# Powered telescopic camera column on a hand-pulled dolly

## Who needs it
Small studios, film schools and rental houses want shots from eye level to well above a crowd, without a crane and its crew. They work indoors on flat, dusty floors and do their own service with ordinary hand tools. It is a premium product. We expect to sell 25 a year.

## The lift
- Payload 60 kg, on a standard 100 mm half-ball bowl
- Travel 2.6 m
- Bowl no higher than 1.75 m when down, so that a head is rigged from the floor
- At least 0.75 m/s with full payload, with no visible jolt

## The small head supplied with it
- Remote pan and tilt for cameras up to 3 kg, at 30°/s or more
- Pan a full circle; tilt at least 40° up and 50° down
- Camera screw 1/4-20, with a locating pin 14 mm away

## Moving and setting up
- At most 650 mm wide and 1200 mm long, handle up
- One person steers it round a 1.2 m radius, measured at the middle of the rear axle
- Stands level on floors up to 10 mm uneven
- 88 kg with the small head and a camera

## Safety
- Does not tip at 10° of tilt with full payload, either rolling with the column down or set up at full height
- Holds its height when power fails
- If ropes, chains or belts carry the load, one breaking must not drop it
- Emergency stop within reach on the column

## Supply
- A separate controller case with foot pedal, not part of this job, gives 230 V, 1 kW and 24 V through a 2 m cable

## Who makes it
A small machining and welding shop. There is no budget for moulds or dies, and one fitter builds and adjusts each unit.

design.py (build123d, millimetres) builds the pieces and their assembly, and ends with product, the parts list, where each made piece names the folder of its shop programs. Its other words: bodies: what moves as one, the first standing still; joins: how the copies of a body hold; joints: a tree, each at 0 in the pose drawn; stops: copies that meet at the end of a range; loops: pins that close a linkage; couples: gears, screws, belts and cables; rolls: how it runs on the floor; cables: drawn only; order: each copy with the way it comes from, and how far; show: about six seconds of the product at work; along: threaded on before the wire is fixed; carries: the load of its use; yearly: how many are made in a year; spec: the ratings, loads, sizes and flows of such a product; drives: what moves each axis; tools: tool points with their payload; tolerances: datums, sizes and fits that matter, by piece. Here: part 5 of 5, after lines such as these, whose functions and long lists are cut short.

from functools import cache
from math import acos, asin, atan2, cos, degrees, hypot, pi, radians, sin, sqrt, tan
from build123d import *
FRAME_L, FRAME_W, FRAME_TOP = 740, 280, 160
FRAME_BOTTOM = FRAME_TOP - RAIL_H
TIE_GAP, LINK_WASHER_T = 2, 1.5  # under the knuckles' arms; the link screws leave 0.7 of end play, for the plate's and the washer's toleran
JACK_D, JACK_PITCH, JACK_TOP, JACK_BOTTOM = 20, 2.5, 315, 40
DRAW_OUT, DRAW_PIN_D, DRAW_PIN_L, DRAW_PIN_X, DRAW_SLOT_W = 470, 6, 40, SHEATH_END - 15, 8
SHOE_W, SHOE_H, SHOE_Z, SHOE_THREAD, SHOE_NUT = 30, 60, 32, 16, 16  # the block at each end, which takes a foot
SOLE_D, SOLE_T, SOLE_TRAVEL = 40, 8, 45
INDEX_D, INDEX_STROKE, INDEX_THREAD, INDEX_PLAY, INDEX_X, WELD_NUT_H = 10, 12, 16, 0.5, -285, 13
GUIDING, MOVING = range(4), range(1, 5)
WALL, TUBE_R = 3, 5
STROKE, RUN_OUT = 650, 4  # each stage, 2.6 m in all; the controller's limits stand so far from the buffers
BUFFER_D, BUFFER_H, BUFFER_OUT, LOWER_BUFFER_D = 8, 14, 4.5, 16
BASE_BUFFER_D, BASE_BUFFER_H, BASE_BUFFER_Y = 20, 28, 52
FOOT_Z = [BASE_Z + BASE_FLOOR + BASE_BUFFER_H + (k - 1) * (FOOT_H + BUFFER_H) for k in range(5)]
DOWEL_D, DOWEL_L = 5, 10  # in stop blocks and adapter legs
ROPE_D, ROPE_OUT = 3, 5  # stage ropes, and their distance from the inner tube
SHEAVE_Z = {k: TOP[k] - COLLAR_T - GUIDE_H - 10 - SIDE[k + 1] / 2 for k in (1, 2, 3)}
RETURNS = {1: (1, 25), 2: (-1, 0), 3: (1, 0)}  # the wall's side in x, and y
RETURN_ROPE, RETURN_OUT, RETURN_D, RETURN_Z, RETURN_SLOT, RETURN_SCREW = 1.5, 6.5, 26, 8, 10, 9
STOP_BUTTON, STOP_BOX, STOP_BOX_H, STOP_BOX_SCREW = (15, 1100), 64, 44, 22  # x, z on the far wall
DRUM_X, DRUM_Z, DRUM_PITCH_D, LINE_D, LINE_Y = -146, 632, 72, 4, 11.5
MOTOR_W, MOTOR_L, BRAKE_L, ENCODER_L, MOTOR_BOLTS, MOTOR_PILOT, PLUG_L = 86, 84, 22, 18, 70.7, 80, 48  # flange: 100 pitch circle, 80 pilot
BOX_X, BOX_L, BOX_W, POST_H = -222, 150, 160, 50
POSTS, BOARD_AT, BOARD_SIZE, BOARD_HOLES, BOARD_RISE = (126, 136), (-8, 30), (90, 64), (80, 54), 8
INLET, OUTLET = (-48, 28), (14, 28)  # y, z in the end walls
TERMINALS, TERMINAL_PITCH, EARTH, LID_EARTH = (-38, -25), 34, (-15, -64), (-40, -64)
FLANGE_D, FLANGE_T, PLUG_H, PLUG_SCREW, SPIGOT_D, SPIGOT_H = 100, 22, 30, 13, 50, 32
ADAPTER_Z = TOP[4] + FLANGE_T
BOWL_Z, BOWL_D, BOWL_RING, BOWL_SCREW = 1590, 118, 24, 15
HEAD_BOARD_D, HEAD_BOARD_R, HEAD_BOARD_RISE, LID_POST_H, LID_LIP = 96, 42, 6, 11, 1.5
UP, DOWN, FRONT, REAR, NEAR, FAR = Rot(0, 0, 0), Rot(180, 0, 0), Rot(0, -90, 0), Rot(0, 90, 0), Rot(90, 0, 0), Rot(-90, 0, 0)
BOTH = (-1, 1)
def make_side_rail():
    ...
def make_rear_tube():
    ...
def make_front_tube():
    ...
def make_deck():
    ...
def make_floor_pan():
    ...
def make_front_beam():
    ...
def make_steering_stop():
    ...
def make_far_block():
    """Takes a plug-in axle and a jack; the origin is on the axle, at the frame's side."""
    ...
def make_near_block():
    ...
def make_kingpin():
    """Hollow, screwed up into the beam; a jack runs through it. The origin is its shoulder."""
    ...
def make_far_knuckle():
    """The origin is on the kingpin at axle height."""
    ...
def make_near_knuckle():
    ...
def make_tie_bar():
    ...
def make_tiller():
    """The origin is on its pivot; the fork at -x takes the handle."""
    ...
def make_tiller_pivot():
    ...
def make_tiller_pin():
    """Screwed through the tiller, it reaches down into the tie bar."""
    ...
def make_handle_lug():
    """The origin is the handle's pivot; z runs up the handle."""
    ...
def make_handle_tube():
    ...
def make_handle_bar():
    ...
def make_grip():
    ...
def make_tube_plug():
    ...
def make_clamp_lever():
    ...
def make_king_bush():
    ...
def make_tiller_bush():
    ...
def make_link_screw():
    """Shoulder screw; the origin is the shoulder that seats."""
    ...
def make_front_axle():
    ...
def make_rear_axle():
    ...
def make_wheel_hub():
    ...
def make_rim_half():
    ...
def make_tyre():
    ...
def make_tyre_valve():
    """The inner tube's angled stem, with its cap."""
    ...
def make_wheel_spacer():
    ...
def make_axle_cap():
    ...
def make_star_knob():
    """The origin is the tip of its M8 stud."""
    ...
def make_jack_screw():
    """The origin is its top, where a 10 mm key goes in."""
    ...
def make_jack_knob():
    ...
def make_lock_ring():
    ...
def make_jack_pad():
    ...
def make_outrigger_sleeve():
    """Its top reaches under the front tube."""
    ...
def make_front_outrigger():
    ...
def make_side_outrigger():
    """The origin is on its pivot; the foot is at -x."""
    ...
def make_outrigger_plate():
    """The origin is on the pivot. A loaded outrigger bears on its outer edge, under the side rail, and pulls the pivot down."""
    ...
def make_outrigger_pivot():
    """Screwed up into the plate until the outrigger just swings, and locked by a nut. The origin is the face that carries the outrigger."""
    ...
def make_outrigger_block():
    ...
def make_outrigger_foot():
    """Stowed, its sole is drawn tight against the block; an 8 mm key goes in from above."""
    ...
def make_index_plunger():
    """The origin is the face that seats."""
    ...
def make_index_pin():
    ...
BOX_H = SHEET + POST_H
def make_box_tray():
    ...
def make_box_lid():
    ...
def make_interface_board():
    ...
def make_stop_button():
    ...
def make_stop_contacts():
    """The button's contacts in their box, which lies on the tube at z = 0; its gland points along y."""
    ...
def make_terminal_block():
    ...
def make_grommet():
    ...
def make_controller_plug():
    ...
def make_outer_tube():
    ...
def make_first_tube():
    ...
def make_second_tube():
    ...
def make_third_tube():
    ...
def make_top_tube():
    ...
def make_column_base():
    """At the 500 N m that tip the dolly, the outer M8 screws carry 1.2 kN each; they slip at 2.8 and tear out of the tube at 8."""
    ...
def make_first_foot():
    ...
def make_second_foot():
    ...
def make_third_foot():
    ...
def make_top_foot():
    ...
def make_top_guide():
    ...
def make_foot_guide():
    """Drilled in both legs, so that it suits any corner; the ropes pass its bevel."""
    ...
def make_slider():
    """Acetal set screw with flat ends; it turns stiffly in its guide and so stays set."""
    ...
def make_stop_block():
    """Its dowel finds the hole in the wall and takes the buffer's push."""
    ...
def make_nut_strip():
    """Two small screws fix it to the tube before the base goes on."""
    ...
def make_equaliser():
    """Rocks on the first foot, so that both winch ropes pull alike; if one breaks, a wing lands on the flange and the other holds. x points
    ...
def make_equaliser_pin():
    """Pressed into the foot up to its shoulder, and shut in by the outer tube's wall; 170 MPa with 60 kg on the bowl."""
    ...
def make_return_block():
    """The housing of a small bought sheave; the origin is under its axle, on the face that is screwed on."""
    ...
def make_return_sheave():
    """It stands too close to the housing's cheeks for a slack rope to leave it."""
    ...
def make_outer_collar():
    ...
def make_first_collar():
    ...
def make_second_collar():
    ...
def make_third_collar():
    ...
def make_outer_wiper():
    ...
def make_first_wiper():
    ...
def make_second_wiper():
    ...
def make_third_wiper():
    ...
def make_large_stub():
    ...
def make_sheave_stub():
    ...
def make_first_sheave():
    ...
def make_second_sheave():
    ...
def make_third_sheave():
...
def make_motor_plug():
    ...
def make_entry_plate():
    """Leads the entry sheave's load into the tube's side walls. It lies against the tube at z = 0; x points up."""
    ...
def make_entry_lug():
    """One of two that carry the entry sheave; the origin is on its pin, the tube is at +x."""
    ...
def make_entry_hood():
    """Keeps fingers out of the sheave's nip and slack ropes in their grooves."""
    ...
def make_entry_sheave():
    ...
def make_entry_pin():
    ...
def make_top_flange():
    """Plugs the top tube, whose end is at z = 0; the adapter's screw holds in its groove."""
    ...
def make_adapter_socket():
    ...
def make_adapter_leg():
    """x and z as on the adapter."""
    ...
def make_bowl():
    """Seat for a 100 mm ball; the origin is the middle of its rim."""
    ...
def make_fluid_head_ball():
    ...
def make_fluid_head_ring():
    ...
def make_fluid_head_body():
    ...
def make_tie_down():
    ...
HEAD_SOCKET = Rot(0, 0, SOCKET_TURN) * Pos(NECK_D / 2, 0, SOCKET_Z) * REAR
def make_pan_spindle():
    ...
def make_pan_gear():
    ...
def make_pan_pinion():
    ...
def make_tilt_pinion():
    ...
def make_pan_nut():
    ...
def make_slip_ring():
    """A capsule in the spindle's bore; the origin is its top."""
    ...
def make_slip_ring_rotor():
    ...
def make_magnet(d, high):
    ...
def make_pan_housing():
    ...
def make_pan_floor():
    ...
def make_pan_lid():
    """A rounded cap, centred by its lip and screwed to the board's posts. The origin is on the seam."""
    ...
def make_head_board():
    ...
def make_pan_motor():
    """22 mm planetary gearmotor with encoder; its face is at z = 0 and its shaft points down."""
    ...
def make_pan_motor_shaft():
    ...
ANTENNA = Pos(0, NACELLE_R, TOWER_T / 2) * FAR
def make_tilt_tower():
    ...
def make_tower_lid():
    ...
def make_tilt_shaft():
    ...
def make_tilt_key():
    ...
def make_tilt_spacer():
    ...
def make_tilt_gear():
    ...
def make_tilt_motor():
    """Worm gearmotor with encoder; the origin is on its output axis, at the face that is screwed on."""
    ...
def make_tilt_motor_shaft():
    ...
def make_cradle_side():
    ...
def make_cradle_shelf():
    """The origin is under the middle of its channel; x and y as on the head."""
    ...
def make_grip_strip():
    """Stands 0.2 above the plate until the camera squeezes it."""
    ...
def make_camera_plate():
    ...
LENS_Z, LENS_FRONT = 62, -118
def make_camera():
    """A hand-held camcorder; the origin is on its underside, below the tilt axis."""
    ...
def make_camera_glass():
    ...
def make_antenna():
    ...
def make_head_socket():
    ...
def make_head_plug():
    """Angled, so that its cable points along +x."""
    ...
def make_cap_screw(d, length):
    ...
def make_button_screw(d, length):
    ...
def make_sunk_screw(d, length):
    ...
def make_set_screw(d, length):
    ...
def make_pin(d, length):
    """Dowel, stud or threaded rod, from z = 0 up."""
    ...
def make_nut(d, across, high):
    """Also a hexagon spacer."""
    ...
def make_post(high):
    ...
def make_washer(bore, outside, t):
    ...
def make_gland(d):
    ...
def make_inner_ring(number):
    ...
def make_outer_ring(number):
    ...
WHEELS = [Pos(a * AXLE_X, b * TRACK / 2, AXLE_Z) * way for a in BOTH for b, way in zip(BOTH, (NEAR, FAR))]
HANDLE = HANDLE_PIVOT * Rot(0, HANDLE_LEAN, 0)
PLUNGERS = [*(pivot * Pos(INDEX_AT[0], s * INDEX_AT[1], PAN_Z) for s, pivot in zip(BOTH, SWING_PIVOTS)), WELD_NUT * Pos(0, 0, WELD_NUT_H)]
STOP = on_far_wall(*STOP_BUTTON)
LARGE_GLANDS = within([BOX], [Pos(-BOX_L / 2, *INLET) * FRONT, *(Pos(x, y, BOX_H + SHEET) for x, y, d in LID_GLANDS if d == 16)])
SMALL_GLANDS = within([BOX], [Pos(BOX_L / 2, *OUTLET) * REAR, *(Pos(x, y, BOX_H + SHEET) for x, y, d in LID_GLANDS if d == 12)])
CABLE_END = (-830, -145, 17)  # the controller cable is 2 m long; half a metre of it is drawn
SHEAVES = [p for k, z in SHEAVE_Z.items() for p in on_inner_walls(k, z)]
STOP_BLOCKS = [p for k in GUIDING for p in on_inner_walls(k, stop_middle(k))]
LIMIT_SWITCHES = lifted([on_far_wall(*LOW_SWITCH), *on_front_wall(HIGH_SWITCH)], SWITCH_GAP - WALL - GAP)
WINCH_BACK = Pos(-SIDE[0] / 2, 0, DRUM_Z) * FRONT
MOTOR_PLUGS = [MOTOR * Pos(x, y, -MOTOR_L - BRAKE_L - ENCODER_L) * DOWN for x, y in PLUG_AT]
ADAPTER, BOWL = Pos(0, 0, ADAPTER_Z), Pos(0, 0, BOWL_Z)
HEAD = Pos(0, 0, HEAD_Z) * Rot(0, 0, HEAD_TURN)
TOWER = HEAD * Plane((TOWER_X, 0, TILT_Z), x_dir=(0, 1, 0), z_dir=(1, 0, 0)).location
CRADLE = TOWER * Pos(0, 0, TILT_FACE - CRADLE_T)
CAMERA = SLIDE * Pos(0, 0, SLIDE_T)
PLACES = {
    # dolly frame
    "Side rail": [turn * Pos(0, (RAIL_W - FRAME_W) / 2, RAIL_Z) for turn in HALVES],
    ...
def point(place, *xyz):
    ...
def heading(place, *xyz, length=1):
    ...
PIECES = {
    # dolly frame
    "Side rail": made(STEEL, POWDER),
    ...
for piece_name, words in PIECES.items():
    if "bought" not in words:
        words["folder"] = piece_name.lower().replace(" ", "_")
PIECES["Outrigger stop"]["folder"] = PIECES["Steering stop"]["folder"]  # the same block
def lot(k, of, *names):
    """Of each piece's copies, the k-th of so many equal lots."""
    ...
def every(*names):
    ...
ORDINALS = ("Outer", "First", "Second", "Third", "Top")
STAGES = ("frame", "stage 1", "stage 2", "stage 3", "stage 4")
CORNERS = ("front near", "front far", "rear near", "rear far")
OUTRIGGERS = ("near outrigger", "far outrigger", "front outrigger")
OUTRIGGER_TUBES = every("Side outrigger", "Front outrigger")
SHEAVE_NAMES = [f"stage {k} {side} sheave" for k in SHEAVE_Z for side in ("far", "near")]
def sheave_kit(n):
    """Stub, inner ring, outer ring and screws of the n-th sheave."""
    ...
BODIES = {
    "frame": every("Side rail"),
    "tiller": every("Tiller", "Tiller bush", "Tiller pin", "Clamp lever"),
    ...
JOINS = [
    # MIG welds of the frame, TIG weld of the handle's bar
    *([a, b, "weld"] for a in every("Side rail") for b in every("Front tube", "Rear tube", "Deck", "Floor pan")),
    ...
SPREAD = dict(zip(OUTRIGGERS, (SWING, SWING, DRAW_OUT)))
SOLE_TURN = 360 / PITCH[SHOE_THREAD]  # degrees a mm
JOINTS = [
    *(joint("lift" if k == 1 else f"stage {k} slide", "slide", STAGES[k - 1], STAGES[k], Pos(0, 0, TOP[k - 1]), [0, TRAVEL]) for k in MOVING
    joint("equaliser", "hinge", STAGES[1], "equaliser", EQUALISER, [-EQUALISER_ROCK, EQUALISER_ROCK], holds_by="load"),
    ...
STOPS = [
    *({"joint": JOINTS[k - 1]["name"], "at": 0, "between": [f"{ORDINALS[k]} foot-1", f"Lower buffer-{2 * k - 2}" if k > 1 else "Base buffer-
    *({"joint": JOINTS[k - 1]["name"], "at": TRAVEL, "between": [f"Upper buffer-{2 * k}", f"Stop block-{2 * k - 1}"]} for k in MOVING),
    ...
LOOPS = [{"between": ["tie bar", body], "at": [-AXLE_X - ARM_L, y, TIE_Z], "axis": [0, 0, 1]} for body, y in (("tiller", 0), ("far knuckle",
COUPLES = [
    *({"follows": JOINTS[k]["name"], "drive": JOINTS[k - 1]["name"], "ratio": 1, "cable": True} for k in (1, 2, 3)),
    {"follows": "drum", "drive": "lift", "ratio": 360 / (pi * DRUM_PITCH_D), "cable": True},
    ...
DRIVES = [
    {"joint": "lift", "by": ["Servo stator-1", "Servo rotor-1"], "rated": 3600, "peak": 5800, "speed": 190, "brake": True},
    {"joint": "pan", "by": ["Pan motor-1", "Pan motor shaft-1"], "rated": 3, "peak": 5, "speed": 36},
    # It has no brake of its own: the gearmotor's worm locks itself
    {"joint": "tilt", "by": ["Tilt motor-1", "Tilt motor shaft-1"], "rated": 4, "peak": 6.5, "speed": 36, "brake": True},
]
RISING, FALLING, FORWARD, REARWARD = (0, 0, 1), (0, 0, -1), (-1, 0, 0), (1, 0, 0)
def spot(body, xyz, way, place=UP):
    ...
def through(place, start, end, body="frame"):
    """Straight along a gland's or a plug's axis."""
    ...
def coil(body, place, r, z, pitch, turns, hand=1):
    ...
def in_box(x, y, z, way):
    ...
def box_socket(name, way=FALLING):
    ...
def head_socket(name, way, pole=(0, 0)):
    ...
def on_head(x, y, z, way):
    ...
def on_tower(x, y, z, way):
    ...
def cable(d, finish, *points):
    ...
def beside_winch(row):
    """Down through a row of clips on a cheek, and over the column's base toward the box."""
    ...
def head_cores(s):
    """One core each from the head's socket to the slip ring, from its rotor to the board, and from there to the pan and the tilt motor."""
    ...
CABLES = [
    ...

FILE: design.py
    cable(10, "black rubber", spot("frame", CABLE_END, REARWARD), spot("frame", (-715, -102, 10), (1, 0.3, 0.25)), spot("frame", (-515, -62, 92), (1, 0.17, 0.4)),
          spot("frame", (-FRAME_L / 2 - 8, INLET[0], FRAME_BOTTOM + INLET[1]), REARWARD), *through(LARGE_GLANDS[0], 25, -10)),
    cable(3, "brown plastic", *through(LARGE_GLANDS[0], -8, -10), in_box(TERMINALS[0], TERMINALS[1] - 10, 12, (0, 1, 0))),
    cable(2.5, "green plastic", *through(LARGE_GLANDS[0], -8, -10), in_box(EARTH[0] - 4.5, EARTH[1], 3, REARWARD)),
    cable(2.5, "green plastic", in_box(EARTH[0] + 4.5, EARTH[1], 6.7, REARWARD), in_box(22, -52, 14, (1, 0.5, 0.3)), in_box(44, -14, 26, (0.2, 1, 0.4)), *through(LARGE_GLANDS[1], -10, -8)),
    cable(2.5, "green plastic", in_box(EARTH[0], EARTH[1] - 4.5, 7.7, (0, -1, 0.5)), in_box(-26, -74, 26, (-0.5, 0, 1)), in_box(LID_EARTH[0], LID_EARTH[1] - 4.5, BOX_H - 1.5, (0, 1, 0.5))),
    cable(4, "grey plastic", *through(LARGE_GLANDS[0], -8, -10), in_box(-50, -25, 36, (0, 1, 0)), box_socket("controller")),
    cable(9, "#e8601c rubber", *through(MOTOR_PLUGS[1], PLUG_L - 2, PLUG_L + 6), spot("frame", (-146, -40, 240), (-0.45, 0, -1)), *through(LARGE_GLANDS[1], 27, -10)),
    cable(8, "#e8601c rubber", *through(MOTOR_PLUGS[0], PLUG_L - 2, PLUG_L + 6), spot("frame", (-160, -4, 240), (-0.35, 0.15, -1)), *through(LARGE_GLANDS[2], 27, -10)),
    cable(3, "brown plastic", *through(LARGE_GLANDS[1], -8, -10), in_box(30, -10, 22, FORWARD), in_box(-22, -5, 16, FORWARD), in_box(TERMINALS[0], TERMINALS[1] + 10, 12, (0, -1, 0))),
    cable(2, "red plastic", *through(LARGE_GLANDS[1], -8, -10), box_socket("brake")),
    cable(4, "grey plastic", *through(LARGE_GLANDS[2], -8, -10), box_socket("encoder")),
    cable(4, "black rubber", spot("frame", (0, STOP_BOX / 2 + 16, STOP_BOX_H / 2), (0, 1, 0), STOP), spot("frame", (-30, 86, 965), (-0.3, 0, -1)), spot("frame", (-50, 82, 770), (-0.4, 0, -1)),
          spot("frame", (-104, 70, 715), (-1, -0.4, -1)), *beside_winch(2), *through(SMALL_GLANDS[3], 30, -10), in_box(0, 30, 40, (-0.3, -1, 0)), box_socket("stop")),
    cable(4, "black rubber", *through(LIMIT_SWITCHES[0], SWITCH_L, SWITCH_L + 2), spot("frame", (-60, 128, 262), (-1, 0, -0.4)), spot("frame", (-200, 88, 212), (-1, -0.4, -0.2)),
          *through(SMALL_GLANDS[4], 30, -10), in_box(12, 46, 32, (1, -0.3, 0)), box_socket("low")),
    cable(4, "black rubber", *through(LIMIT_SWITCHES[1], SWITCH_L, SWITCH_L + 2), spot("frame", (-126, 0, 990), (0, 1, -0.2)), spot("frame", (-97, 60, 935), (0.1, 0.2, -1)),
          *beside_winch(1), *through(SMALL_GLANDS[2], 30, -10), box_socket("high")),
    cable(4, "black rubber", spot("frame", (0, -11, 8), (0, -1, 0), WINCH_BACK * SLACK_SEATS[0]), spot("frame", (-96, -66, 708), FALLING), *beside_winch(0),
          *through(SMALL_GLANDS[1], 30, -10), in_box(32, -25, 30, (-0.3, 1, 0)), box_socket("slack")),
    cable(4, "black rubber", *(spot("frame", (0, -11 * s, 8), (0, 1, 0), WINCH_BACK * seat) for s, seat in zip(BOTH, SLACK_SEATS))),
    # The head's coiled cable hangs between the two glands, and the stroke stretches its 1 m of coils to 3.6 m; the coils are drawn riding with the top stage
    cable(5, "black rubber", box_socket("head", RISING), *through(SMALL_GLANDS[0], -10, 40), spot("frame", (-24, 0, 118), REARWARD), *through(PLACES["Base gland"][0], 27, -24),
          spot(STAGES[4], (0, 0, FOOT_Z[4] + 10), RISING), *coil(STAGES[4], UP, 7.5, FOOT_Z[4] + 30, 5.2, 188), *through(PLACES["Top gland"][0], 27, -10, STAGES[4]),
          spot(STAGES[4], (0, 0, ADAPTER_Z + SPIGOT_H), RISING), spot(STAGES[4], (13, 22, ADAPTER_Z + 58), (0.5, 0.87, 0.25)), spot(STAGES[4], (38, 58, BOWL_Z - 30), RISING),
          spot("ball head", (46, 46, BOWL_Z + 45), RISING), spot("ball head", (18, 0, 20), FORWARD, HEAD * HEAD_SOCKET)),
    *(cable(1.6, colour, *points) for s, colour in zip(BOTH, ("black plastic", "red plastic")) for points in head_cores(s)),
    cable(1.4, "grey plastic", head_socket("antenna", (1, 0.5, 0)), on_head(42, -8.5, 63, REARWARD), on_head(53, -7.5, 72, RISING), on_head(53, -7.5, 100, RISING),
          on_tower(-25, 8, 6, (0.3, 1, 0)), on_tower(-8, 24, 14, (1, 0.5, 1)), spot("head", (0, 0, -6), RISING, TOWER * ANTENNA)),
]


# ---------------------------------------------------------------- order of assembly

def put(copies, way=RISING, travel=60):
    return [{"put": copies, "from": list(way), "travel": travel}]


def fit(copies, way=RISING, travel=60):
    """Each copy comes in along this direction of its own; those that come the same way share a step."""
    steps = {}
    for copy in copies:
        name, _, number = copy.rpartition("-")
        steps.setdefault((name, *heading(PLACES[name][int(number) - 1], *way)), []).append(copy)
    return [step for (_, *direction), same in steps.items() for step in put(same, direction, travel)]


def fit_bearing(name, k, way=RISING, travel=60):
    return put([f"{name} inner ring-{k + 1}", f"{name} outer ring-{k + 1}"], heading(PLACES[f"{name} inner ring"][k], *way), travel)


def set_in(copy, place, depth):
    """Lowered so far into a tube, then moved onto its wall."""
    return [{"put": [copy], "path": [heading(place, length=WALL + 1), [0, 0, depth]]}]


def group(name, first, *steps):
    return [{"group": name, "steps": [{"put": first}, *(s for some in steps for s in some)]}]


def wheel_steps(k):
    name, out = f"{CORNERS[k]} wheel", heading(WHEELS[k])
    return [*group(name, lot(k, 4, "Wheel hub"), fit_bearing("Wheel", 2 * k), fit(lot(k, 4, "Wheel spacer")), fit_bearing("Wheel", 2 * k + 1), put(lot(2 * k, 8, "Rim half"), out, 80),
                   put(lot(k, 4, "Tyre", "Tyre valve"), out, 90), fit(lot(2 * k + 1, 8, "Rim half")), fit(lot(k, 4, "Rim screw"))),
            *put([f"@{name}"], out, 90), *fit(lot(k, 5, "Axle cap", "Axle screw"))]


def tube_group(k):
    """A tube with all that is fixed inside it and on top of it."""
    aside, inside = [], []
    for n in (2 * k, 2 * k + 1):
        aside += group(f"stop {n + 1}", lot(n, 8, "Stop block"), fit(lot(n, 8, "Stop dowel"), FALLING, 20))
        inside += set_in(f"@stop {n + 1}", STOP_BLOCKS[n], 500) + fit(lot(n, 8, "Stop screw"))
    for n in (2 * k - 2, 2 * k - 1) if k in SHEAVE_Z else ():
        pin, inner, outer, *screws = sheave_kit(n)
        aside += group(SHEAVE_NAMES[n], [pin], fit(lot(n % 2, 2, f"{ORDINALS[k]} sheave")), put([inner, outer], heading(SHEAVES[n])))
        inside += set_in(f"@{SHEAVE_NAMES[n]}", SHEAVES[n], 200) + fit(screws)
    return aside + group(f"tube {k}", every(f"{ORDINALS[k]} tube"), inside, fit(lot(k, 4, "Top guide", "Top guide screw")), fit(lot(k, 4, "Top slider"), FALLING, 10),
                         fit(every(f"{ORDINALS[k]} wiper", f"{ORDINALS[k]} collar")), fit(lot(k, 4, "Collar screw")))


def foot_group(k):
    steps = fit(lot(k - 1, 4, "Upper buffer")) + fit(lot(k - 2, 3, "Return rope stop") if k > 1 else every("Equaliser", "Equaliser pin", "Winch rope stop"))
    if k in RETURNS:
        steps += put(lot(k - 1, 3, "Return block", "Return sheave"), FALLING) + fit(lot(k - 1, 3, "Return block screw", "Lower buffer"))
    return group(f"foot {k}", every(f"{ORDINALS[k]} foot"), steps)


def anchor_steps(k):
    """The ropes that end at the foot of stage k, and the return rope that starts at its collar."""
    return fit(lot(k, 3, "Rope adjuster"), FALLING) + fit(lot(k, 3, "Rope terminal", "Return terminal", "Return nut")) if k < 3 else []


def foot_steps(k):
    stops = [step for s, copy in zip(BOTH, lot(k - 2, 3, "Stage rope stop")) for step in put([copy], (0, s, 0), 20)] if k > 1 else []
    return [*put([f"@foot {k}"], FALLING), *fit(lot(k - 1, 4, "Foot guide"), (1, 1, 0)), *fit(lot(k - 1, 4, "Foot screw", "Foot slider")), *stops, *anchor_steps(k)]


def jack_steps(k):
    return [*put(lot(k, 4, "Jack screw", "Jack pad"), FALLING, 260), *fit(lot(k, 4, "Lock ring"), travel=150), *fit(lot(k, 4, "Jack knob", "Knob screw"))]


def outrigger_steps(k):
    """Block and tube are welded aside; a side outrigger is hung on its pivot, the front one is pushed into the sleeve and kept by its dowel."""
    name = OUTRIGGERS[k]
    aside = group(name, [OUTRIGGER_TUBES[k]], fit(lot(k, 3, "Outrigger block"), FORWARD), fit(lot(k, 3, "Outrigger foot"), FALLING, 70))
    if k < 2:
        steps = put([f"@{name}"], FALLING, 70) + fit(lot(k, 2, "Outrigger pivot"), FALLING, 70) + fit(lot(k, 2, "Pivot nut"), travel=70)
    else:
        steps = put([f"@{name}"], FORWARD, FRAME_L) + fit(every("Outrigger dowel"))
    return aside + steps + put(lot(k, 3, "Index plunger", "Index pin"), heading(PLUNGERS[k]), 90)


def leg_group(k):
    return group(f"leg {k + 1}", lot(k, 2, "Adapter leg"), fit(lot(k, 2, "Leg dowel"), FALLING, 15))


LEFT, RIGHT = (0, -1, 0), (0, 1, 0)
# All ropes come made up. A stage rope is hung over its sheave before that tube goes on; its head is laid in the foot's slot, its sleeve goes down through the feet below and into its
# slit adjuster. A return rope's stud is threaded through foot, sheave and collar. A winch rope's plain end goes up through the equaliser, over the entry sheave, through the hood
# and on to the drum; with the first stage raised to the window, it is renewed the same way. Only the ropes' end fittings are listed
ORDER = [
    {"put": ["Side rail-1"]}, *put(["Front tube-1"], FORWARD), *put(["Rear tube-1"], REARWARD), *put(["Side rail-2"], RIGHT),
    *put(["Near block-1"], LEFT), *put(["Far block-1"], RIGHT), *fit(every("Deck", "Front beam", "Steering stop")), *put(["Floor pan-1"], FALLING),
    *group("sleeve", ["Outrigger sleeve-1"], fit(["Weld nut-1"])), *put(["@sleeve"], FALLING), *put(every("Outrigger plate"), FALLING), *fit(every("Outrigger stop")),
    *fit(every("Grommet"), travel=30),
    *group("box", ["Box tray-1"], fit(every("Board standoff", "Box stud")[:-1], FALLING), fit(["Terminal block-1", "Box nut-1", "Box nut-2"]), fit(every("Interface board", "Interface screw")),
           fit(["Large gland-1", "Small gland-1"]), fit(["Large gland nut-1", "Small gland nut-1"], travel=10)),
    *put(["@box"], travel=90), *fit(every("Box post", "Box foot screw")),
    *(step for copy in ("Earth washer-1", "Earth bolt-1", "Earth washer-2", "Earth tag-1", "Box nut-3", "Earth tag-2", "Earth tag-3", "Earth washer-3", "Box nut-4") for step in fit([copy])),
    *group("box lid", ["Box lid-1"], fit(["Box stud-3"], FALLING), fit(["Earth washer-4", "Earth tag-4", "Box nut-5"]), fit(every("Large gland")[1:] + every("Small gland")[1:]),
           fit(every("Large gland nut")[1:] + every("Small gland nut")[1:])),
    *put(["@box lid"]), *fit(every("Box lid screw", "Controller plug")),
    *(step for k in range(3) for step in outrigger_steps(k)),
    *(step for k, side in enumerate(("Near", "Far")) for step in [
        *group(f"{side} knuckle", [f"{side} knuckle-1"], fit(lot(k, 2, "King bush", "Front axle"))), *put([f"@{side} knuckle"], FALLING), *fit(lot(k, 2, "Kingpin"), FALLING, 90)]),
    *fit(every("Link washer", "Tie bar"), FALLING), *fit(every("Link screw")),
    *group("tiller", ["Tiller-1"], fit(["Tiller bush-1"])), *put(["@tiller"]), *fit(every("Tiller pivot", "Tiller pin"), travel=80),
    *fit(every("Rear axle", "Star knob"), travel=80),
    *(step for k in range(4) for step in jack_steps(k) + wheel_steps(k)),

    *(step for k in GUIDING for step in tube_group(k)),
    *(step for k in MOVING for step in foot_group(k)),

    *group("base", ["Column base-1"], fit(every("Base buffer", "Base gland"))),
    *group("column", ["Top tube-1"], foot_steps(4), *(put([f"@tube {k}"], travel=1250) + foot_steps(k) for k in (3, 2, 1)), put(["@tube 0"], travel=1250),
           put(every("Nut strip"), FALLING), fit(every("Strip screw")), put(["@base"], FALLING), fit(every("Base screw", "Drag screw")), anchor_steps(0)),
    *put(["@column"]), *fit(every("Deck washer", "Deck bolt")),

    *group("drum", ["Rope drum-1"], fit(every("Drum rope stop")), fit_bearing("Drum", 0), fit(["Drum axle-1"], travel=120), fit_bearing("Drum", 1), fit(every("Winch wheel", "Wheel bolt"))),
    *group("gearbox", every("Gearbox", "Gearbox output", "Gearbox worm", "Gearbox cap"), fit(["Winch pinion-1", *lot(4, 5, "Axle cap", "Axle screw")])),
    *group("winch", ["Near cheek-1"], put(["@gearbox"], RIGHT), fit(every("Gearbox screw")), put(["@drum"], RIGHT, 130), put(["Far cheek-1"], RIGHT), fit(every("Drum axle screw")),
           put(["Winch floor-1"], FORWARD, 140), fit(every("Floor screw")), put(["Winch back-1"], REARWARD), fit(every("Back screw")), fit(every("Wall dowel")[:2], FALLING),
           put(every("Servo stator", "Servo rotor", "Servo brake", "Servo encoder"), FALLING), fit(every("Motor screw"))),
    *group("entry sheave", ["Entry sheave-1"], fit_bearing("Entry", 0), fit(["Entry pin-1"]), fit_bearing("Entry", 1), fit(every("Entry lug"))),
    *group("entry", ["Entry plate-1"], put(["@entry sheave"], FORWARD), fit(every("Lug screw")), fit(every("Wall dowel")[2:], FALLING), put(["Entry hood-1"], FORWARD), fit(every("Hood screw"))),
    *put(["@winch"], FORWARD), *put(["@entry"], FORWARD), *put(every("Upper strap", "Lower strap"), REARWARD, 180), *fit(every("Strap screw", "Strap jack", "Motor plug"), travel=30),
    *fit(every("Limit switch", "Switch nut")), *put(every("Stop contacts", "Stop button"), RIGHT), *fit(every("Stop box screw")),
    *put(["Winch cover-1"], FORWARD, 140), *fit(every("Cover screw", "Rope guard", "Guard screw", "Handle bumper", "Slack switch", "Far slack switch", "Slack switch screw", "Cable clip", "Clip screw")),
    *group("handle", ["Handle tube-1"], fit(["Handle bar-1"], travel=150), fit(["Handle lug-1"], FALLING, 90), fit(["Handle pin-1"]), fit(every("Grip", "Tube plug"), travel=80)),
    *put(["@handle"], heading(HANDLE)), *fit(["Clamp lever-1"]),

    *group("flange", ["Top flange-1"], fit(["Top gland-1"])), *put(["@flange"], travel=80), *fit(every("Plug screw")),
    *leg_group(0), *leg_group(1),
    *group("adapter", ["Adapter socket-1"], put(["@leg 1"], REARWARD), put(["Bowl-1"], FORWARD), put(["@leg 2"], FORWARD), fit(every("Leg foot screw", "Leg top screw"))), *put(["@adapter"]), *fit(["Socket screw-1"]),
    *put(every("Fluid head ball", "Fluid head ring", "Fluid head body"), travel=90), {"put": ["Tie down-1"], "path": [[0, 0, -30], [0, -110, 0]]},

    *group("cradle", ["Cradle side-1"], put(["Cradle shelf-1"], heading(CRADLE, *FALLING)), fit(every("Shelf screw")), fit(["Tilt shaft-1", *every("Cradle screw"), "Tilt stop-3"])),
    *group("tower", ["Tilt tower-1"], fit_bearing("Tilt", 0), fit(["Tilt spacer-1"]), fit_bearing("Tilt", 1), put(every("Tilt motor", "Tilt motor shaft"), heading(TOWER)),
           fit(every("Tilt motor screw", "Tilt pinion") + every("Tilt stop")[:2]), put(["@cradle"], heading(TOWER, *FALLING)), [{"put": ["Tilt key-1"], "path": [heading(TOWER, *REARWARD, length=5), heading(TOWER, length=30)]}], fit(every("Tilt gear", "Tilt washer", "Tilt gear screw", "Antenna"))),
    *group("spindle", ["Pan spindle-1"], fit(every("Pan gear", "Pan gear screw")), put(every("Slip ring", "Slip ring rotor"))),
    *group("head", ["Pan housing-1"], fit_bearing("Pan", 0), fit_bearing("Pan", 1), put(every("Pan motor", "Pan motor shaft")), fit(every("Pan motor screw")), put(["@spindle"], FALLING),
           fit(every("Pan nut", "Home magnet", "Board post", "Head board", "Lid post", "Pan lid", "Pan lid screw")), put(["@tower"]), fit(every("Tower screw")),
           fit(every("Pan pinion", "Pan floor"), FALLING), fit(every("Pan floor screw", "Head socket", "Tower lid", "Tower lid screw"))),
    *put(["@head"]), *fit(["Stud lock-1"], travel=30), *fit(["Head plug-1"], travel=20),
    *group("camera", ["Camera plate-1"], fit(every("Camera pin", "Grip strip")), put(every("Camera", "Camera glass")), fit(["Camera screw-1"])), *put(["@camera"], travel=100), *fit(["Balance screw-1"], travel=20),
]


if __name__ == "__main__":
    assembly = Compound(children=[
        *[place * make_side_rail() for place in PLACES["Side rail"]],  # Side rail
        *[place * make_front_tube() for place in PLACES["Front tube"]],  # Front tube
        *[place * make_rear_tube() for place in PLACES["Rear tube"]],  # Rear tube
        *[place * make_deck() for place in PLACES["Deck"]],  # Deck
        *[place * make_floor_pan() for place in PLACES["Floor pan"]],  # Floor pan
        *[place * make_front_beam() for place in PLACES["Front beam"]],  # Front beam
        *[place * make_near_block() for place in PLACES["Near block"]],  # Near block
        *[place * make_far_block() for place in PLACES["Far block"]],  # Far block
        *[place * make_kingpin() for place in PLACES["Kingpin"]],  # Kingpin
        *[place * make_near_knuckle() for place in PLACES["Near knuckle"]],  # Near knuckle
        *[place * make_far_knuckle() for place in PLACES["Far knuckle"]],  # Far knuckle
        *[place * make_king_bush() for place in PLACES["King bush"]],  # King bush
        *[place * make_tie_bar() for place in PLACES["Tie bar"]],  # Tie bar
        *[place * make_washer(10.5, 20, LINK_WASHER_T) for place in PLACES["Link washer"]],  # Link washer
        *[place * make_link_screw() for place in PLACES["Link screw"]],  # Link screw
        *[place * make_tiller() for place in PLACES["Tiller"]],  # Tiller
        *[place * make_tiller_bush() for place in PLACES["Tiller bush"]],  # Tiller bush
        *[place * make_tiller_pivot() for place in PLACES["Tiller pivot"]],  # Tiller pivot
        *[place * make_tiller_pin() for place in PLACES["Tiller pin"]],  # Tiller pin
        *[place * make_steering_stop() for place in PLACES["Steering stop"]],  # Steering stop
        *[place * make_pin(6, 35) for place in PLACES["Handle pin"]],  # Handle pin
        *[place * make_handle_lug() for place in PLACES["Handle lug"]],  # Handle lug
        *[place * make_handle_tube() for place in PLACES["Handle tube"]],  # Handle tube
        *[place * make_handle_bar() for place in PLACES["Handle bar"]],  # Handle bar
        *[place * make_grip() for place in PLACES["Grip"]],  # Grip
        *[place * make_tube_plug() for place in PLACES["Tube plug"]],  # Tube plug
        *[place * make_clamp_lever() for place in PLACES["Clamp lever"]],  # Clamp lever
        *[place * make_front_axle() for place in PLACES["Front axle"]],  # Front axle
        *[place * make_rear_axle() for place in PLACES["Rear axle"]],  # Rear axle
        *[place * make_star_knob() for place in PLACES["Star knob"]],  # Star knob
        *[place * make_wheel_hub() for place in PLACES["Wheel hub"]],  # Wheel hub
        *[place * make_rim_half() for place in PLACES["Rim half"]],  # Rim half
        *[place * make_tyre() for place in PLACES["Tyre"]],  # Tyre
        *[place * make_tyre_valve() for place in PLACES["Tyre valve"]],  # Tyre valve
        *[place * make_cap_screw(6, 16) for place in PLACES["Rim screw"]],  # Rim screw
        *[place * make_inner_ring(6004) for place in PLACES["Wheel inner ring"]],  # Wheel inner ring
        *[place * make_outer_ring(6004) for place in PLACES["Wheel outer ring"]],  # Wheel outer ring
        *[place * make_wheel_spacer() for place in PLACES["Wheel spacer"]],  # Wheel spacer
        *[place * make_axle_cap() for place in PLACES["Axle cap"]],  # Axle cap
        *[place * make_sunk_screw(6, 16) for place in PLACES["Axle screw"]],  # Axle screw
        *[place * make_jack_screw() for place in PLACES["Jack screw"]],  # Jack screw
        *[place * make_jack_knob() for place in PLACES["Jack knob"]],  # Jack knob
        *[place * make_set_screw(5, 5) for place in PLACES["Knob screw"]],  # Knob screw
        *[place * make_lock_ring() for place in PLACES["Lock ring"]],  # Lock ring
        *[place * make_jack_pad() for place in PLACES["Jack pad"]],  # Jack pad
        *[place * make_outrigger_sleeve() for place in PLACES["Outrigger sleeve"]],  # Outrigger sleeve
        *[place * make_outrigger_plate() for place in PLACES["Outrigger plate"]],  # Outrigger plate
        *[place * make_steering_stop() for place in PLACES["Outrigger stop"]],  # Outrigger stop
        *[place * make_side_outrigger() for place in PLACES["Side outrigger"]],  # Side outrigger
        *[place * make_front_outrigger() for place in PLACES["Front outrigger"]],  # Front outrigger
        *[place * make_outrigger_block() for place in PLACES["Outrigger block"]],  # Outrigger block
        *[place * make_outrigger_foot() for place in PLACES["Outrigger foot"]],  # Outrigger foot
        *[place * make_outrigger_pivot() for place in PLACES["Outrigger pivot"]],  # Outrigger pivot
        *[place * make_nut(12, 18, 10.8) for place in PLACES["Pivot nut"]],  # Pivot nut
        *[place * make_pin(DRAW_PIN_D, DRAW_PIN_L) for place in PLACES["Outrigger dowel"]],  # Outrigger dowel
        *[place * make_nut(INDEX_THREAD, 24, WELD_NUT_H) for place in PLACES["Weld nut"]],  # Weld nut
        *[place * make_index_plunger() for place in PLACES["Index plunger"]],  # Index plunger
        *[place * make_index_pin() for place in PLACES["Index pin"]],  # Index pin
        *[place * make_box_tray() for place in PLACES["Box tray"]],  # Box tray
        *[place * make_box_lid() for place in PLACES["Box lid"]],  # Box lid
        *[place * make_nut(4, 7, POST_H) for place in PLACES["Box post"]],  # Box post
        *[place * make_button_screw(4, 10) for place in PLACES["Box foot screw"]],  # Box foot screw
        *[place * make_button_screw(4, 8) for place in PLACES["Box lid screw"]],  # Box lid screw
        *[place * make_washer(3, 4.2, BOARD_RISE) for place in PLACES["Board standoff"]],  # Board standoff
        *[place * make_interface_board() for place in PLACES["Interface board"]],  # Interface board
        *[place * make_button_screw(3, 6) for place in PLACES["Interface screw"]],  # Interface screw
        *[place * make_pin(4, 12) for place in PLACES["Box stud"]],  # Box stud
        *[place * make_terminal_block() for place in PLACES["Terminal block"]],  # Terminal block
        *[place * make_cap_screw(4, 16) for place in PLACES["Earth bolt"]],  # Earth bolt
        *[place * make_washer(4.3, 8, 0.5) for place in PLACES["Earth washer"]],  # Earth washer
        *[place * make_washer(4.3, 9, 1) for place in PLACES["Earth tag"]],  # Earth tag
        *[place * make_nut(4, 7, 3.2) for place in PLACES["Box nut"]],  # Box nut
        *[place * make_gland(16) for place in PLACES["Large gland"]],  # Large gland
        *[place * make_nut(16, 19, 5) for place in PLACES["Large gland nut"]],  # Large gland nut
        *[place * make_gland(12) for place in PLACES["Small gland"]],  # Small gland
        *[place * make_nut(12, 15, 5) for place in PLACES["Small gland nut"]],  # Small gland nut
        *[place * make_stop_button() for place in PLACES["Stop button"]],  # Stop button
        *[place * make_stop_contacts() for place in PLACES["Stop contacts"]],  # Stop contacts
        *[place * make_cap_screw(4, 12) for place in PLACES["Stop box screw"]],  # Stop box screw
        *[place * make_grommet() for place in PLACES["Grommet"]],  # Grommet
        *[place * make_controller_plug() for place in PLACES["Controller plug"]],  # Controller plug
        *[place * make_column_base() for place in PLACES["Column base"]],  # Column base
        *[place * make_washer(13, 24, 2.5) for place in PLACES["Deck washer"]],  # Deck washer
        *[place * make_cap_screw(12, 30) for place in PLACES["Deck bolt"]],  # Deck bolt
        *[place * make_button_screw(8, 20) for place in PLACES["Base screw"]],  # Base screw
        *[place * make_nut_strip() for place in PLACES["Nut strip"]],  # Nut strip
        *[place * make_sunk_screw(4, 10) for place in PLACES["Strip screw"]],  # Strip screw
        *[place * make_buffer(BASE_BUFFER_D, BASE_BUFFER_H, 6) for place in PLACES["Base buffer"]],  # Base buffer
        *[place * make_gland(16) for place in PLACES["Base gland"]],  # Base gland
        *[place * make_outer_tube() for place in PLACES["Outer tube"]],  # Outer tube
        *[place * make_first_tube() for place in PLACES["First tube"]],  # First tube
        *[place * make_second_tube() for place in PLACES["Second tube"]],  # Second tube
        *[place * make_third_tube() for place in PLACES["Third tube"]],  # Third tube
        *[place * make_top_tube() for place in PLACES["Top tube"]],  # Top tube
        *[place * make_first_foot() for place in PLACES["First foot"]],  # First foot
        *[place * make_second_foot() for place in PLACES["Second foot"]],  # Second foot
        *[place * make_third_foot() for place in PLACES["Third foot"]],  # Third foot
        *[place * make_top_foot() for place in PLACES["Top foot"]],  # Top foot
        *[place * make_sunk_screw(4, 20) for place in PLACES["Foot screw"]],  # Foot screw
        *[place * make_foot_guide() for place in PLACES["Foot guide"]],  # Foot guide
        *[place * make_top_guide() for place in PLACES["Top guide"]],  # Top guide
        *[place * make_sunk_screw(3, 10) for place in PLACES["Top guide screw"]],  # Top guide screw
        *[place * make_slider() for place in PLACES["Foot slider"]],  # Foot slider
        *[place * make_slider() for place in PLACES["Top slider"]],  # Top slider
        *[place * make_stop_block() for place in PLACES["Stop block"]],  # Stop block
        *[place * make_pin(DOWEL_D, DOWEL_L) for place in PLACES["Stop dowel"]],  # Stop dowel
        *[place * make_sunk_screw(4, 10) for place in PLACES["Stop screw"]],  # Stop screw
        *[place * make_buffer(BUFFER_D, BUFFER_H, 4) for place in PLACES["Upper buffer"]],  # Upper buffer
        *[place * make_buffer(LOWER_BUFFER_D, BUFFER_H, 4) for place in PLACES["Lower buffer"]],  # Lower buffer
        *[place * make_outer_collar() for place in PLACES["Outer collar"]],  # Outer collar
        *[place * make_outer_wiper() for place in PLACES["Outer wiper"]],  # Outer wiper
        *[place * make_first_collar() for place in PLACES["First collar"]],  # First collar
        *[place * make_first_wiper() for place in PLACES["First wiper"]],  # First wiper
        *[place * make_second_collar() for place in PLACES["Second collar"]],  # Second collar
        *[place * make_second_wiper() for place in PLACES["Second wiper"]],  # Second wiper
        *[place * make_third_collar() for place in PLACES["Third collar"]],  # Third collar
        *[place * make_third_wiper() for place in PLACES["Third wiper"]],  # Third wiper
        *[place * make_sunk_screw(4, 16) for place in PLACES["Collar screw"]],  # Collar screw
        *[place * make_first_sheave() for place in PLACES["First sheave"]],  # First sheave
        *[place * make_second_sheave() for place in PLACES["Second sheave"]],  # Second sheave
        *[place * make_third_sheave() for place in PLACES["Third sheave"]],  # Third sheave
        *[place * make_large_stub() for place in PLACES["Large stub"]],  # Large stub
        *[place * make_sheave_stub() for place in PLACES["Sheave stub"]],  # Sheave stub
        *[place * make_inner_ring(6809) for place in PLACES["Large inner ring"]],  # Large inner ring
        *[place * make_outer_ring(6809) for place in PLACES["Large outer ring"]],  # Large outer ring
        *[place * make_inner_ring(6804) for place in PLACES["Sheave inner ring"]],  # Sheave inner ring
        *[place * make_outer_ring(6804) for place in PLACES["Sheave outer ring"]],  # Sheave outer ring
        *[place * make_sunk_screw(4, 10) for place in PLACES["Stub screw"]],  # Stub screw
        *[place * make_sunk_screw(3, 10) for place in PLACES["Small stub screw"]],  # Small stub screw
        *[place * make_rope_adjuster() for place in PLACES["Rope adjuster"]],  # Rope adjuster
        *[place * make_rope_stop(ROPE_D, 6, SLEEVE_L) for place in PLACES["Rope terminal"]],  # Rope terminal
        *[place * make_rope_stop(LINE_D, 7.8, WINCH_STOP_L) for place in PLACES["Winch rope stop"]],  # Winch rope stop
        *[place * make_stage_rope_stop() for place in PLACES["Stage rope stop"]],  # Stage rope stop
        *[place * make_equaliser() for place in PLACES["Equaliser"]],  # Equaliser
        *[place * make_equaliser_pin() for place in PLACES["Equaliser pin"]],  # Equaliser pin
        *[place * make_return_block() for place in PLACES["Return block"]],  # Return block
        *[place * make_return_sheave() for place in PLACES["Return sheave"]],  # Return sheave
        *[place * make_button_screw(3, 8) for place in PLACES["Return block screw"]],  # Return block screw
        *[place * make_return_terminal() for place in PLACES["Return terminal"]],  # Return terminal
        *[place * make_nut(3, 5.5, 4) for place in PLACES["Return nut"]],  # Return nut
        *[place * make_rope_stop(RETURN_ROPE, 6, RETURN_STOP_L) for place in PLACES["Return rope stop"]],  # Return rope stop
        *[place * make_drag_screw() for place in PLACES["Drag screw"]],  # Drag screw
        *[place * make_limit_switch() for place in PLACES["Limit switch"]],  # Limit switch
        *[place * make_nut(12, 18, 6) for place in PLACES["Switch nut"]],  # Switch nut
        *[place * make_slack_switch(-1) for place in PLACES["Slack switch"]],  # Slack switch
        *[place * make_slack_switch(1) for place in PLACES["Far slack switch"]],  # Far slack switch
        *[place * make_cap_screw(4, 25) for place in PLACES["Slack switch screw"]],  # Slack switch screw
        *[place * make_winch_back() for place in PLACES["Winch back"]],  # Winch back
        *[place * make_near_cheek() for place in PLACES["Near cheek"]],  # Near cheek
        *[place * make_far_cheek() for place in PLACES["Far cheek"]],  # Far cheek
        *[place * make_sunk_screw(6, 25) for place in PLACES["Back screw"]],  # Back screw
        *[place * make_pin(8, 16) for place in PLACES["Wall dowel"]],  # Wall dowel
        *[place * make_upper_strap() for place in PLACES["Upper strap"]],  # Upper strap
        *[place * make_lower_strap() for place in PLACES["Lower strap"]],  # Lower strap
        *[place * make_button_screw(6, 12) for place in PLACES["Strap screw"]],  # Strap screw
        *[place * make_set_screw(5, 5) for place in PLACES["Strap jack"]],  # Strap jack
        *[place * make_winch_cover() for place in PLACES["Winch cover"]],  # Winch cover
        *[place * make_rope_guard() for place in PLACES["Rope guard"]],  # Rope guard
        *[place * make_button_screw(4, 8) for place in PLACES["Guard screw"]],  # Guard screw
        *[place * make_winch_floor() for place in PLACES["Winch floor"]],  # Winch floor
        *[place * make_button_screw(4, 8) for place in PLACES["Cover screw"]],  # Cover screw
        *[place * make_button_screw(4, 8) for place in PLACES["Floor screw"]],  # Floor screw
        *[place * make_handle_bumper() for place in PLACES["Handle bumper"]],  # Handle bumper
        *[place * make_cable_clip() for place in PLACES["Cable clip"]],  # Cable clip
        *[place * make_button_screw(4, 8) for place in PLACES["Clip screw"]],  # Clip screw
        *[place * make_drum_axle() for place in PLACES["Drum axle"]],  # Drum axle
        *[place * make_button_screw(8, 16) for place in PLACES["Drum axle screw"]],  # Drum axle screw
        *[place * make_rope_drum() for place in PLACES["Rope drum"]],  # Rope drum
        *[place * make_rope_stop(LINE_D, 10, DRUM_STOP_L) for place in PLACES["Drum rope stop"]],  # Drum rope stop
        *[place * make_inner_ring(6004) for place in PLACES["Drum inner ring"]],  # Drum inner ring
        *[place * make_outer_ring(6004) for place in PLACES["Drum outer ring"]],  # Drum outer ring
        *[place * make_winch_wheel() for place in PLACES["Winch wheel"]],  # Winch wheel
        *[place * make_cap_screw(6, 20) for place in PLACES["Wheel bolt"]],  # Wheel bolt
        *[place * make_winch_pinion() for place in PLACES["Winch pinion"]],  # Winch pinion
        *[place * make_gearbox() for place in PLACES["Gearbox"]],  # Gearbox
        *[place * make_gearbox_output() for place in PLACES["Gearbox output"]],  # Gearbox output
        *[place * make_gearbox_worm() for place in PLACES["Gearbox worm"]],  # Gearbox worm
        *[place * make_gearbox_cap() for place in PLACES["Gearbox cap"]],  # Gearbox cap
        *[place * make_button_screw(6, 20) for place in PLACES["Gearbox screw"]],  # Gearbox screw
        *[place * make_servo_stator() for place in PLACES["Servo stator"]],  # Servo stator
        *[place * make_servo_rotor() for place in PLACES["Servo rotor"]],  # Servo rotor
        *[place * make_servo_brake() for place in PLACES["Servo brake"]],  # Servo brake
        *[place * make_servo_encoder() for place in PLACES["Servo encoder"]],  # Servo encoder
        *[place * make_cap_screw(6, 16) for place in PLACES["Motor screw"]],  # Motor screw
        *[place * make_motor_plug() for place in PLACES["Motor plug"]],  # Motor plug
        *[place * make_entry_lug() for place in PLACES["Entry lug"]],  # Entry lug
        *[place * make_entry_plate() for place in PLACES["Entry plate"]],  # Entry plate
        *[place * make_sunk_screw(6, 25) for place in PLACES["Lug screw"]],  # Lug screw
        *[place * make_entry_hood() for place in PLACES["Entry hood"]],  # Entry hood
        *[place * make_button_screw(4, 8) for place in PLACES["Hood screw"]],  # Hood screw
        *[place * make_entry_sheave() for place in PLACES["Entry sheave"]],  # Entry sheave
        *[place * make_entry_pin() for place in PLACES["Entry pin"]],  # Entry pin
        *[place * make_inner_ring(6204) for place in PLACES["Entry inner ring"]],  # Entry inner ring
        *[place * make_outer_ring(6204) for place in PLACES["Entry outer ring"]],  # Entry outer ring
        *[place * make_top_flange() for place in PLACES["Top flange"]],  # Top flange
        *[place * make_gland(16) for place in PLACES["Top gland"]],  # Top gland
        *[place * make_sunk_screw(4, 12) for place in PLACES["Plug screw"]],  # Plug screw
        *[place * make_adapter_socket() for place in PLACES["Adapter socket"]],  # Adapter socket
        *[place * make_set_screw(8, 20) for place in PLACES["Socket screw"]],  # Socket screw
        *[place * make_adapter_leg() for place in PLACES["Adapter leg"]],  # Adapter leg
        *[place * make_sunk_screw(6, 25) for place in PLACES["Leg foot screw"]],  # Leg foot screw
        *[place * make_sunk_screw(6, 20) for place in PLACES["Leg top screw"]],  # Leg top screw
        *[place * make_pin(DOWEL_D, DOWEL_L) for place in PLACES["Leg dowel"]],  # Leg dowel
        *[place * make_bowl() for place in PLACES["Bowl"]],  # Bowl
        *[place * make_fluid_head_ball() for place in PLACES["Fluid head ball"]],  # Fluid head ball
        *[place * make_fluid_head_ring() for place in PLACES["Fluid head ring"]],  # Fluid head ring
        *[place * make_fluid_head_body() for place in PLACES["Fluid head body"]],  # Fluid head body
        *[place * make_tie_down() for place in PLACES["Tie down"]],  # Tie down
        *[place * make_pan_spindle() for place in PLACES["Pan spindle"]],  # Pan spindle
        *[place * make_set_screw(4, 10) for place in PLACES["Stud lock"]],  # Stud lock
        *[place * make_head_socket() for place in PLACES["Head socket"]],  # Head socket
        *[place * make_head_plug() for place in PLACES["Head plug"]],  # Head plug
        *[place * make_pan_gear() for place in PLACES["Pan gear"]],  # Pan gear
        *[place * make_sunk_screw(4, 16) for place in PLACES["Pan gear screw"]],  # Pan gear screw
        *[place * make_inner_ring(6805) for place in PLACES["Pan inner ring"]],  # Pan inner ring
        *[place * make_outer_ring(6805) for place in PLACES["Pan outer ring"]],  # Pan outer ring
        *[place * make_pan_nut() for place in PLACES["Pan nut"]],  # Pan nut
        *[place * make_magnet(3, 3) for place in PLACES["Home magnet"]],  # Home magnet
        *[place * make_slip_ring() for place in PLACES["Slip ring"]],  # Slip ring
        *[place * make_slip_ring_rotor() for place in PLACES["Slip ring rotor"]],  # Slip ring rotor
        *[place * make_pan_housing() for place in PLACES["Pan housing"]],  # Pan housing
        *[place * make_pan_floor() for place in PLACES["Pan floor"]],  # Pan floor
        *[place * make_pan_lid() for place in PLACES["Pan lid"]],  # Pan lid
        *[place * make_button_screw(3, 8) for place in PLACES["Pan floor screw"]],  # Pan floor screw
        *[place * make_button_screw(3, 6) for place in PLACES["Pan lid screw"]],  # Pan lid screw
        *[place * make_pan_motor() for place in PLACES["Pan motor"]],  # Pan motor
        *[place * make_pan_motor_shaft() for place in PLACES["Pan motor shaft"]],  # Pan motor shaft
        *[place * make_button_screw(3, 8) for place in PLACES["Pan motor screw"]],  # Pan motor screw
        *[place * make_pan_pinion() for place in PLACES["Pan pinion"]],  # Pan pinion
        *[place * make_post(HEAD_BOARD_RISE) for place in PLACES["Board post"]],  # Board post
        *[place * make_head_board() for place in PLACES["Head board"]],  # Head board
        *[place * make_post(LID_POST_H) for place in PLACES["Lid post"]],  # Lid post
        *[place * make_tilt_tower() for place in PLACES["Tilt tower"]],  # Tilt tower
        *[place * make_sunk_screw(4, 45) for place in PLACES["Tower screw"]],  # Tower screw
        *[place * make_tower_lid() for place in PLACES["Tower lid"]],  # Tower lid
        *[place * make_button_screw(3, 8) for place in PLACES["Tower lid screw"]],  # Tower lid screw
        *[place * make_antenna() for place in PLACES["Antenna"]],  # Antenna
        *[place * make_inner_ring(6802) for place in PLACES["Tilt inner ring"]],  # Tilt inner ring
        *[place * make_outer_ring(6802) for place in PLACES["Tilt outer ring"]],  # Tilt outer ring
        *[place * make_tilt_shaft() for place in PLACES["Tilt shaft"]],  # Tilt shaft
        *[place * make_tilt_spacer() for place in PLACES["Tilt spacer"]],  # Tilt spacer
        *[place * make_tilt_key() for place in PLACES["Tilt key"]],  # Tilt key
        *[place * make_tilt_gear() for place in PLACES["Tilt gear"]],  # Tilt gear
        *[place * make_washer(4.3, 15, 1) for place in PLACES["Tilt washer"]],  # Tilt washer
        *[place * make_button_screw(4, 8) for place in PLACES["Tilt gear screw"]],  # Tilt gear screw
        *[place * make_tilt_motor() for place in PLACES["Tilt motor"]],  # Tilt motor
        *[place * make_tilt_motor_shaft() for place in PLACES["Tilt motor shaft"]],  # Tilt motor shaft
        *[place * make_sunk_screw(3, 8) for place in PLACES["Tilt motor screw"]],  # Tilt motor screw
        *[place * make_tilt_pinion() for place in PLACES["Tilt pinion"]],  # Tilt pinion
        *[place * make_cap_screw(5, 8) for place in PLACES["Tilt stop"]],  # Tilt stop
        *[place * make_cradle_side() for place in PLACES["Cradle side"]],  # Cradle side
        *[place * make_sunk_screw(4, 12) for place in PLACES["Cradle screw"]],  # Cradle screw
        *[place * make_cradle_shelf() for place in PLACES["Cradle shelf"]],  # Cradle shelf
        *[place * make_sunk_screw(4, 16) for place in PLACES["Shelf screw"]],  # Shelf screw
        *[place * make_camera_plate() for place in PLACES["Camera plate"]],  # Camera plate
        *[place * make_pin(DOWEL_D, DOWEL_L) for place in PLACES["Camera pin"]],  # Camera pin
        *[place * make_grip_strip() for place in PLACES["Grip strip"]],  # Grip strip
        *[place * make_thumb_screw(6, 14, 2, 20) for place in PLACES["Balance screw"]],  # Balance screw
        *[place * make_thumb_screw(6.35, 13, 7.5, 22) for place in PLACES["Camera screw"]],  # Camera screw
        *[place * make_camera() for place in PLACES["Camera"]],  # Camera
        *[place * make_camera_glass() for place in PLACES["Camera glass"]],  # Camera glass
    ])

product = {
    "name": "Motorized telescopic camera column on a dolly",
    "yearly": 25,
    "pieces": PIECES,
    "bodies": BODIES,
    "joins": JOINS,
    "joints": JOINTS,
    "stops": STOPS,
    "loops": LOOPS,
    "couples": COUPLES,
    "drives": DRIVES,
    "tools": [{"on": "Bowl-1", "at": point(BOWL), "payload_kg": 60}, {"on": "Camera plate-1", "at": point(CAMERA, 0, 0, LENS_Z), "payload_kg": 3}],
    "rolls": {"along": [1, 0, 0], "wheels": [[f"{corner} wheel", f"Tyre-{k + 1}"] for k, corner in enumerate(CORNERS)]},
    "cables": CABLES,
    "order": ORDER,
    # The six wall dowels share the ropes' pull, so none has a slot: the bare plates are strapped to their tube, reamed through with it, and marked as a set
    "tolerances": {"together": [["Winch back", "Outer tube"], ["Entry plate", "Outer tube"]]},
    "carries": [{"on": ["Bowl-1"], "newtons": 590}],
    "show": [
        {"move": {"roll": -300, "handle": 75, "steering": 20}, "seconds": 0.7},
        {"move": {"steering": 0, **{f"{name} pin": INDEX_STROKE for name in OUTRIGGERS}}, "seconds": 0.3},
        {"move": SPREAD, "seconds": 0.7},
        {"move": {**{f"{name} pin": 0 for name in OUTRIGGERS}, **{f"{name} foot": (SOLE_T - SHOE_Z) * SOLE_TURN for name in OUTRIGGERS},
                  **{f"{corner} jack": -JACK_BOTTOM * 360 / JACK_PITCH for corner in CORNERS}}, "seconds": 0.5},
        {"move": {"lift": STROKE + RUN_OUT, "pan": 70, "tilt": 15}, "seconds": 3.5},
        {"move": {"lift": 0.7 * STROKE, "pan": 35, "tilt": -10}, "seconds": 1.1},
    ],
    "spec": {"grams": 88000, "volts": 230, "watts": 1000, "loads": [{"on": "Entry sheave-1", "newtons": 5500, "way": [0, 0, -1]}]},
}
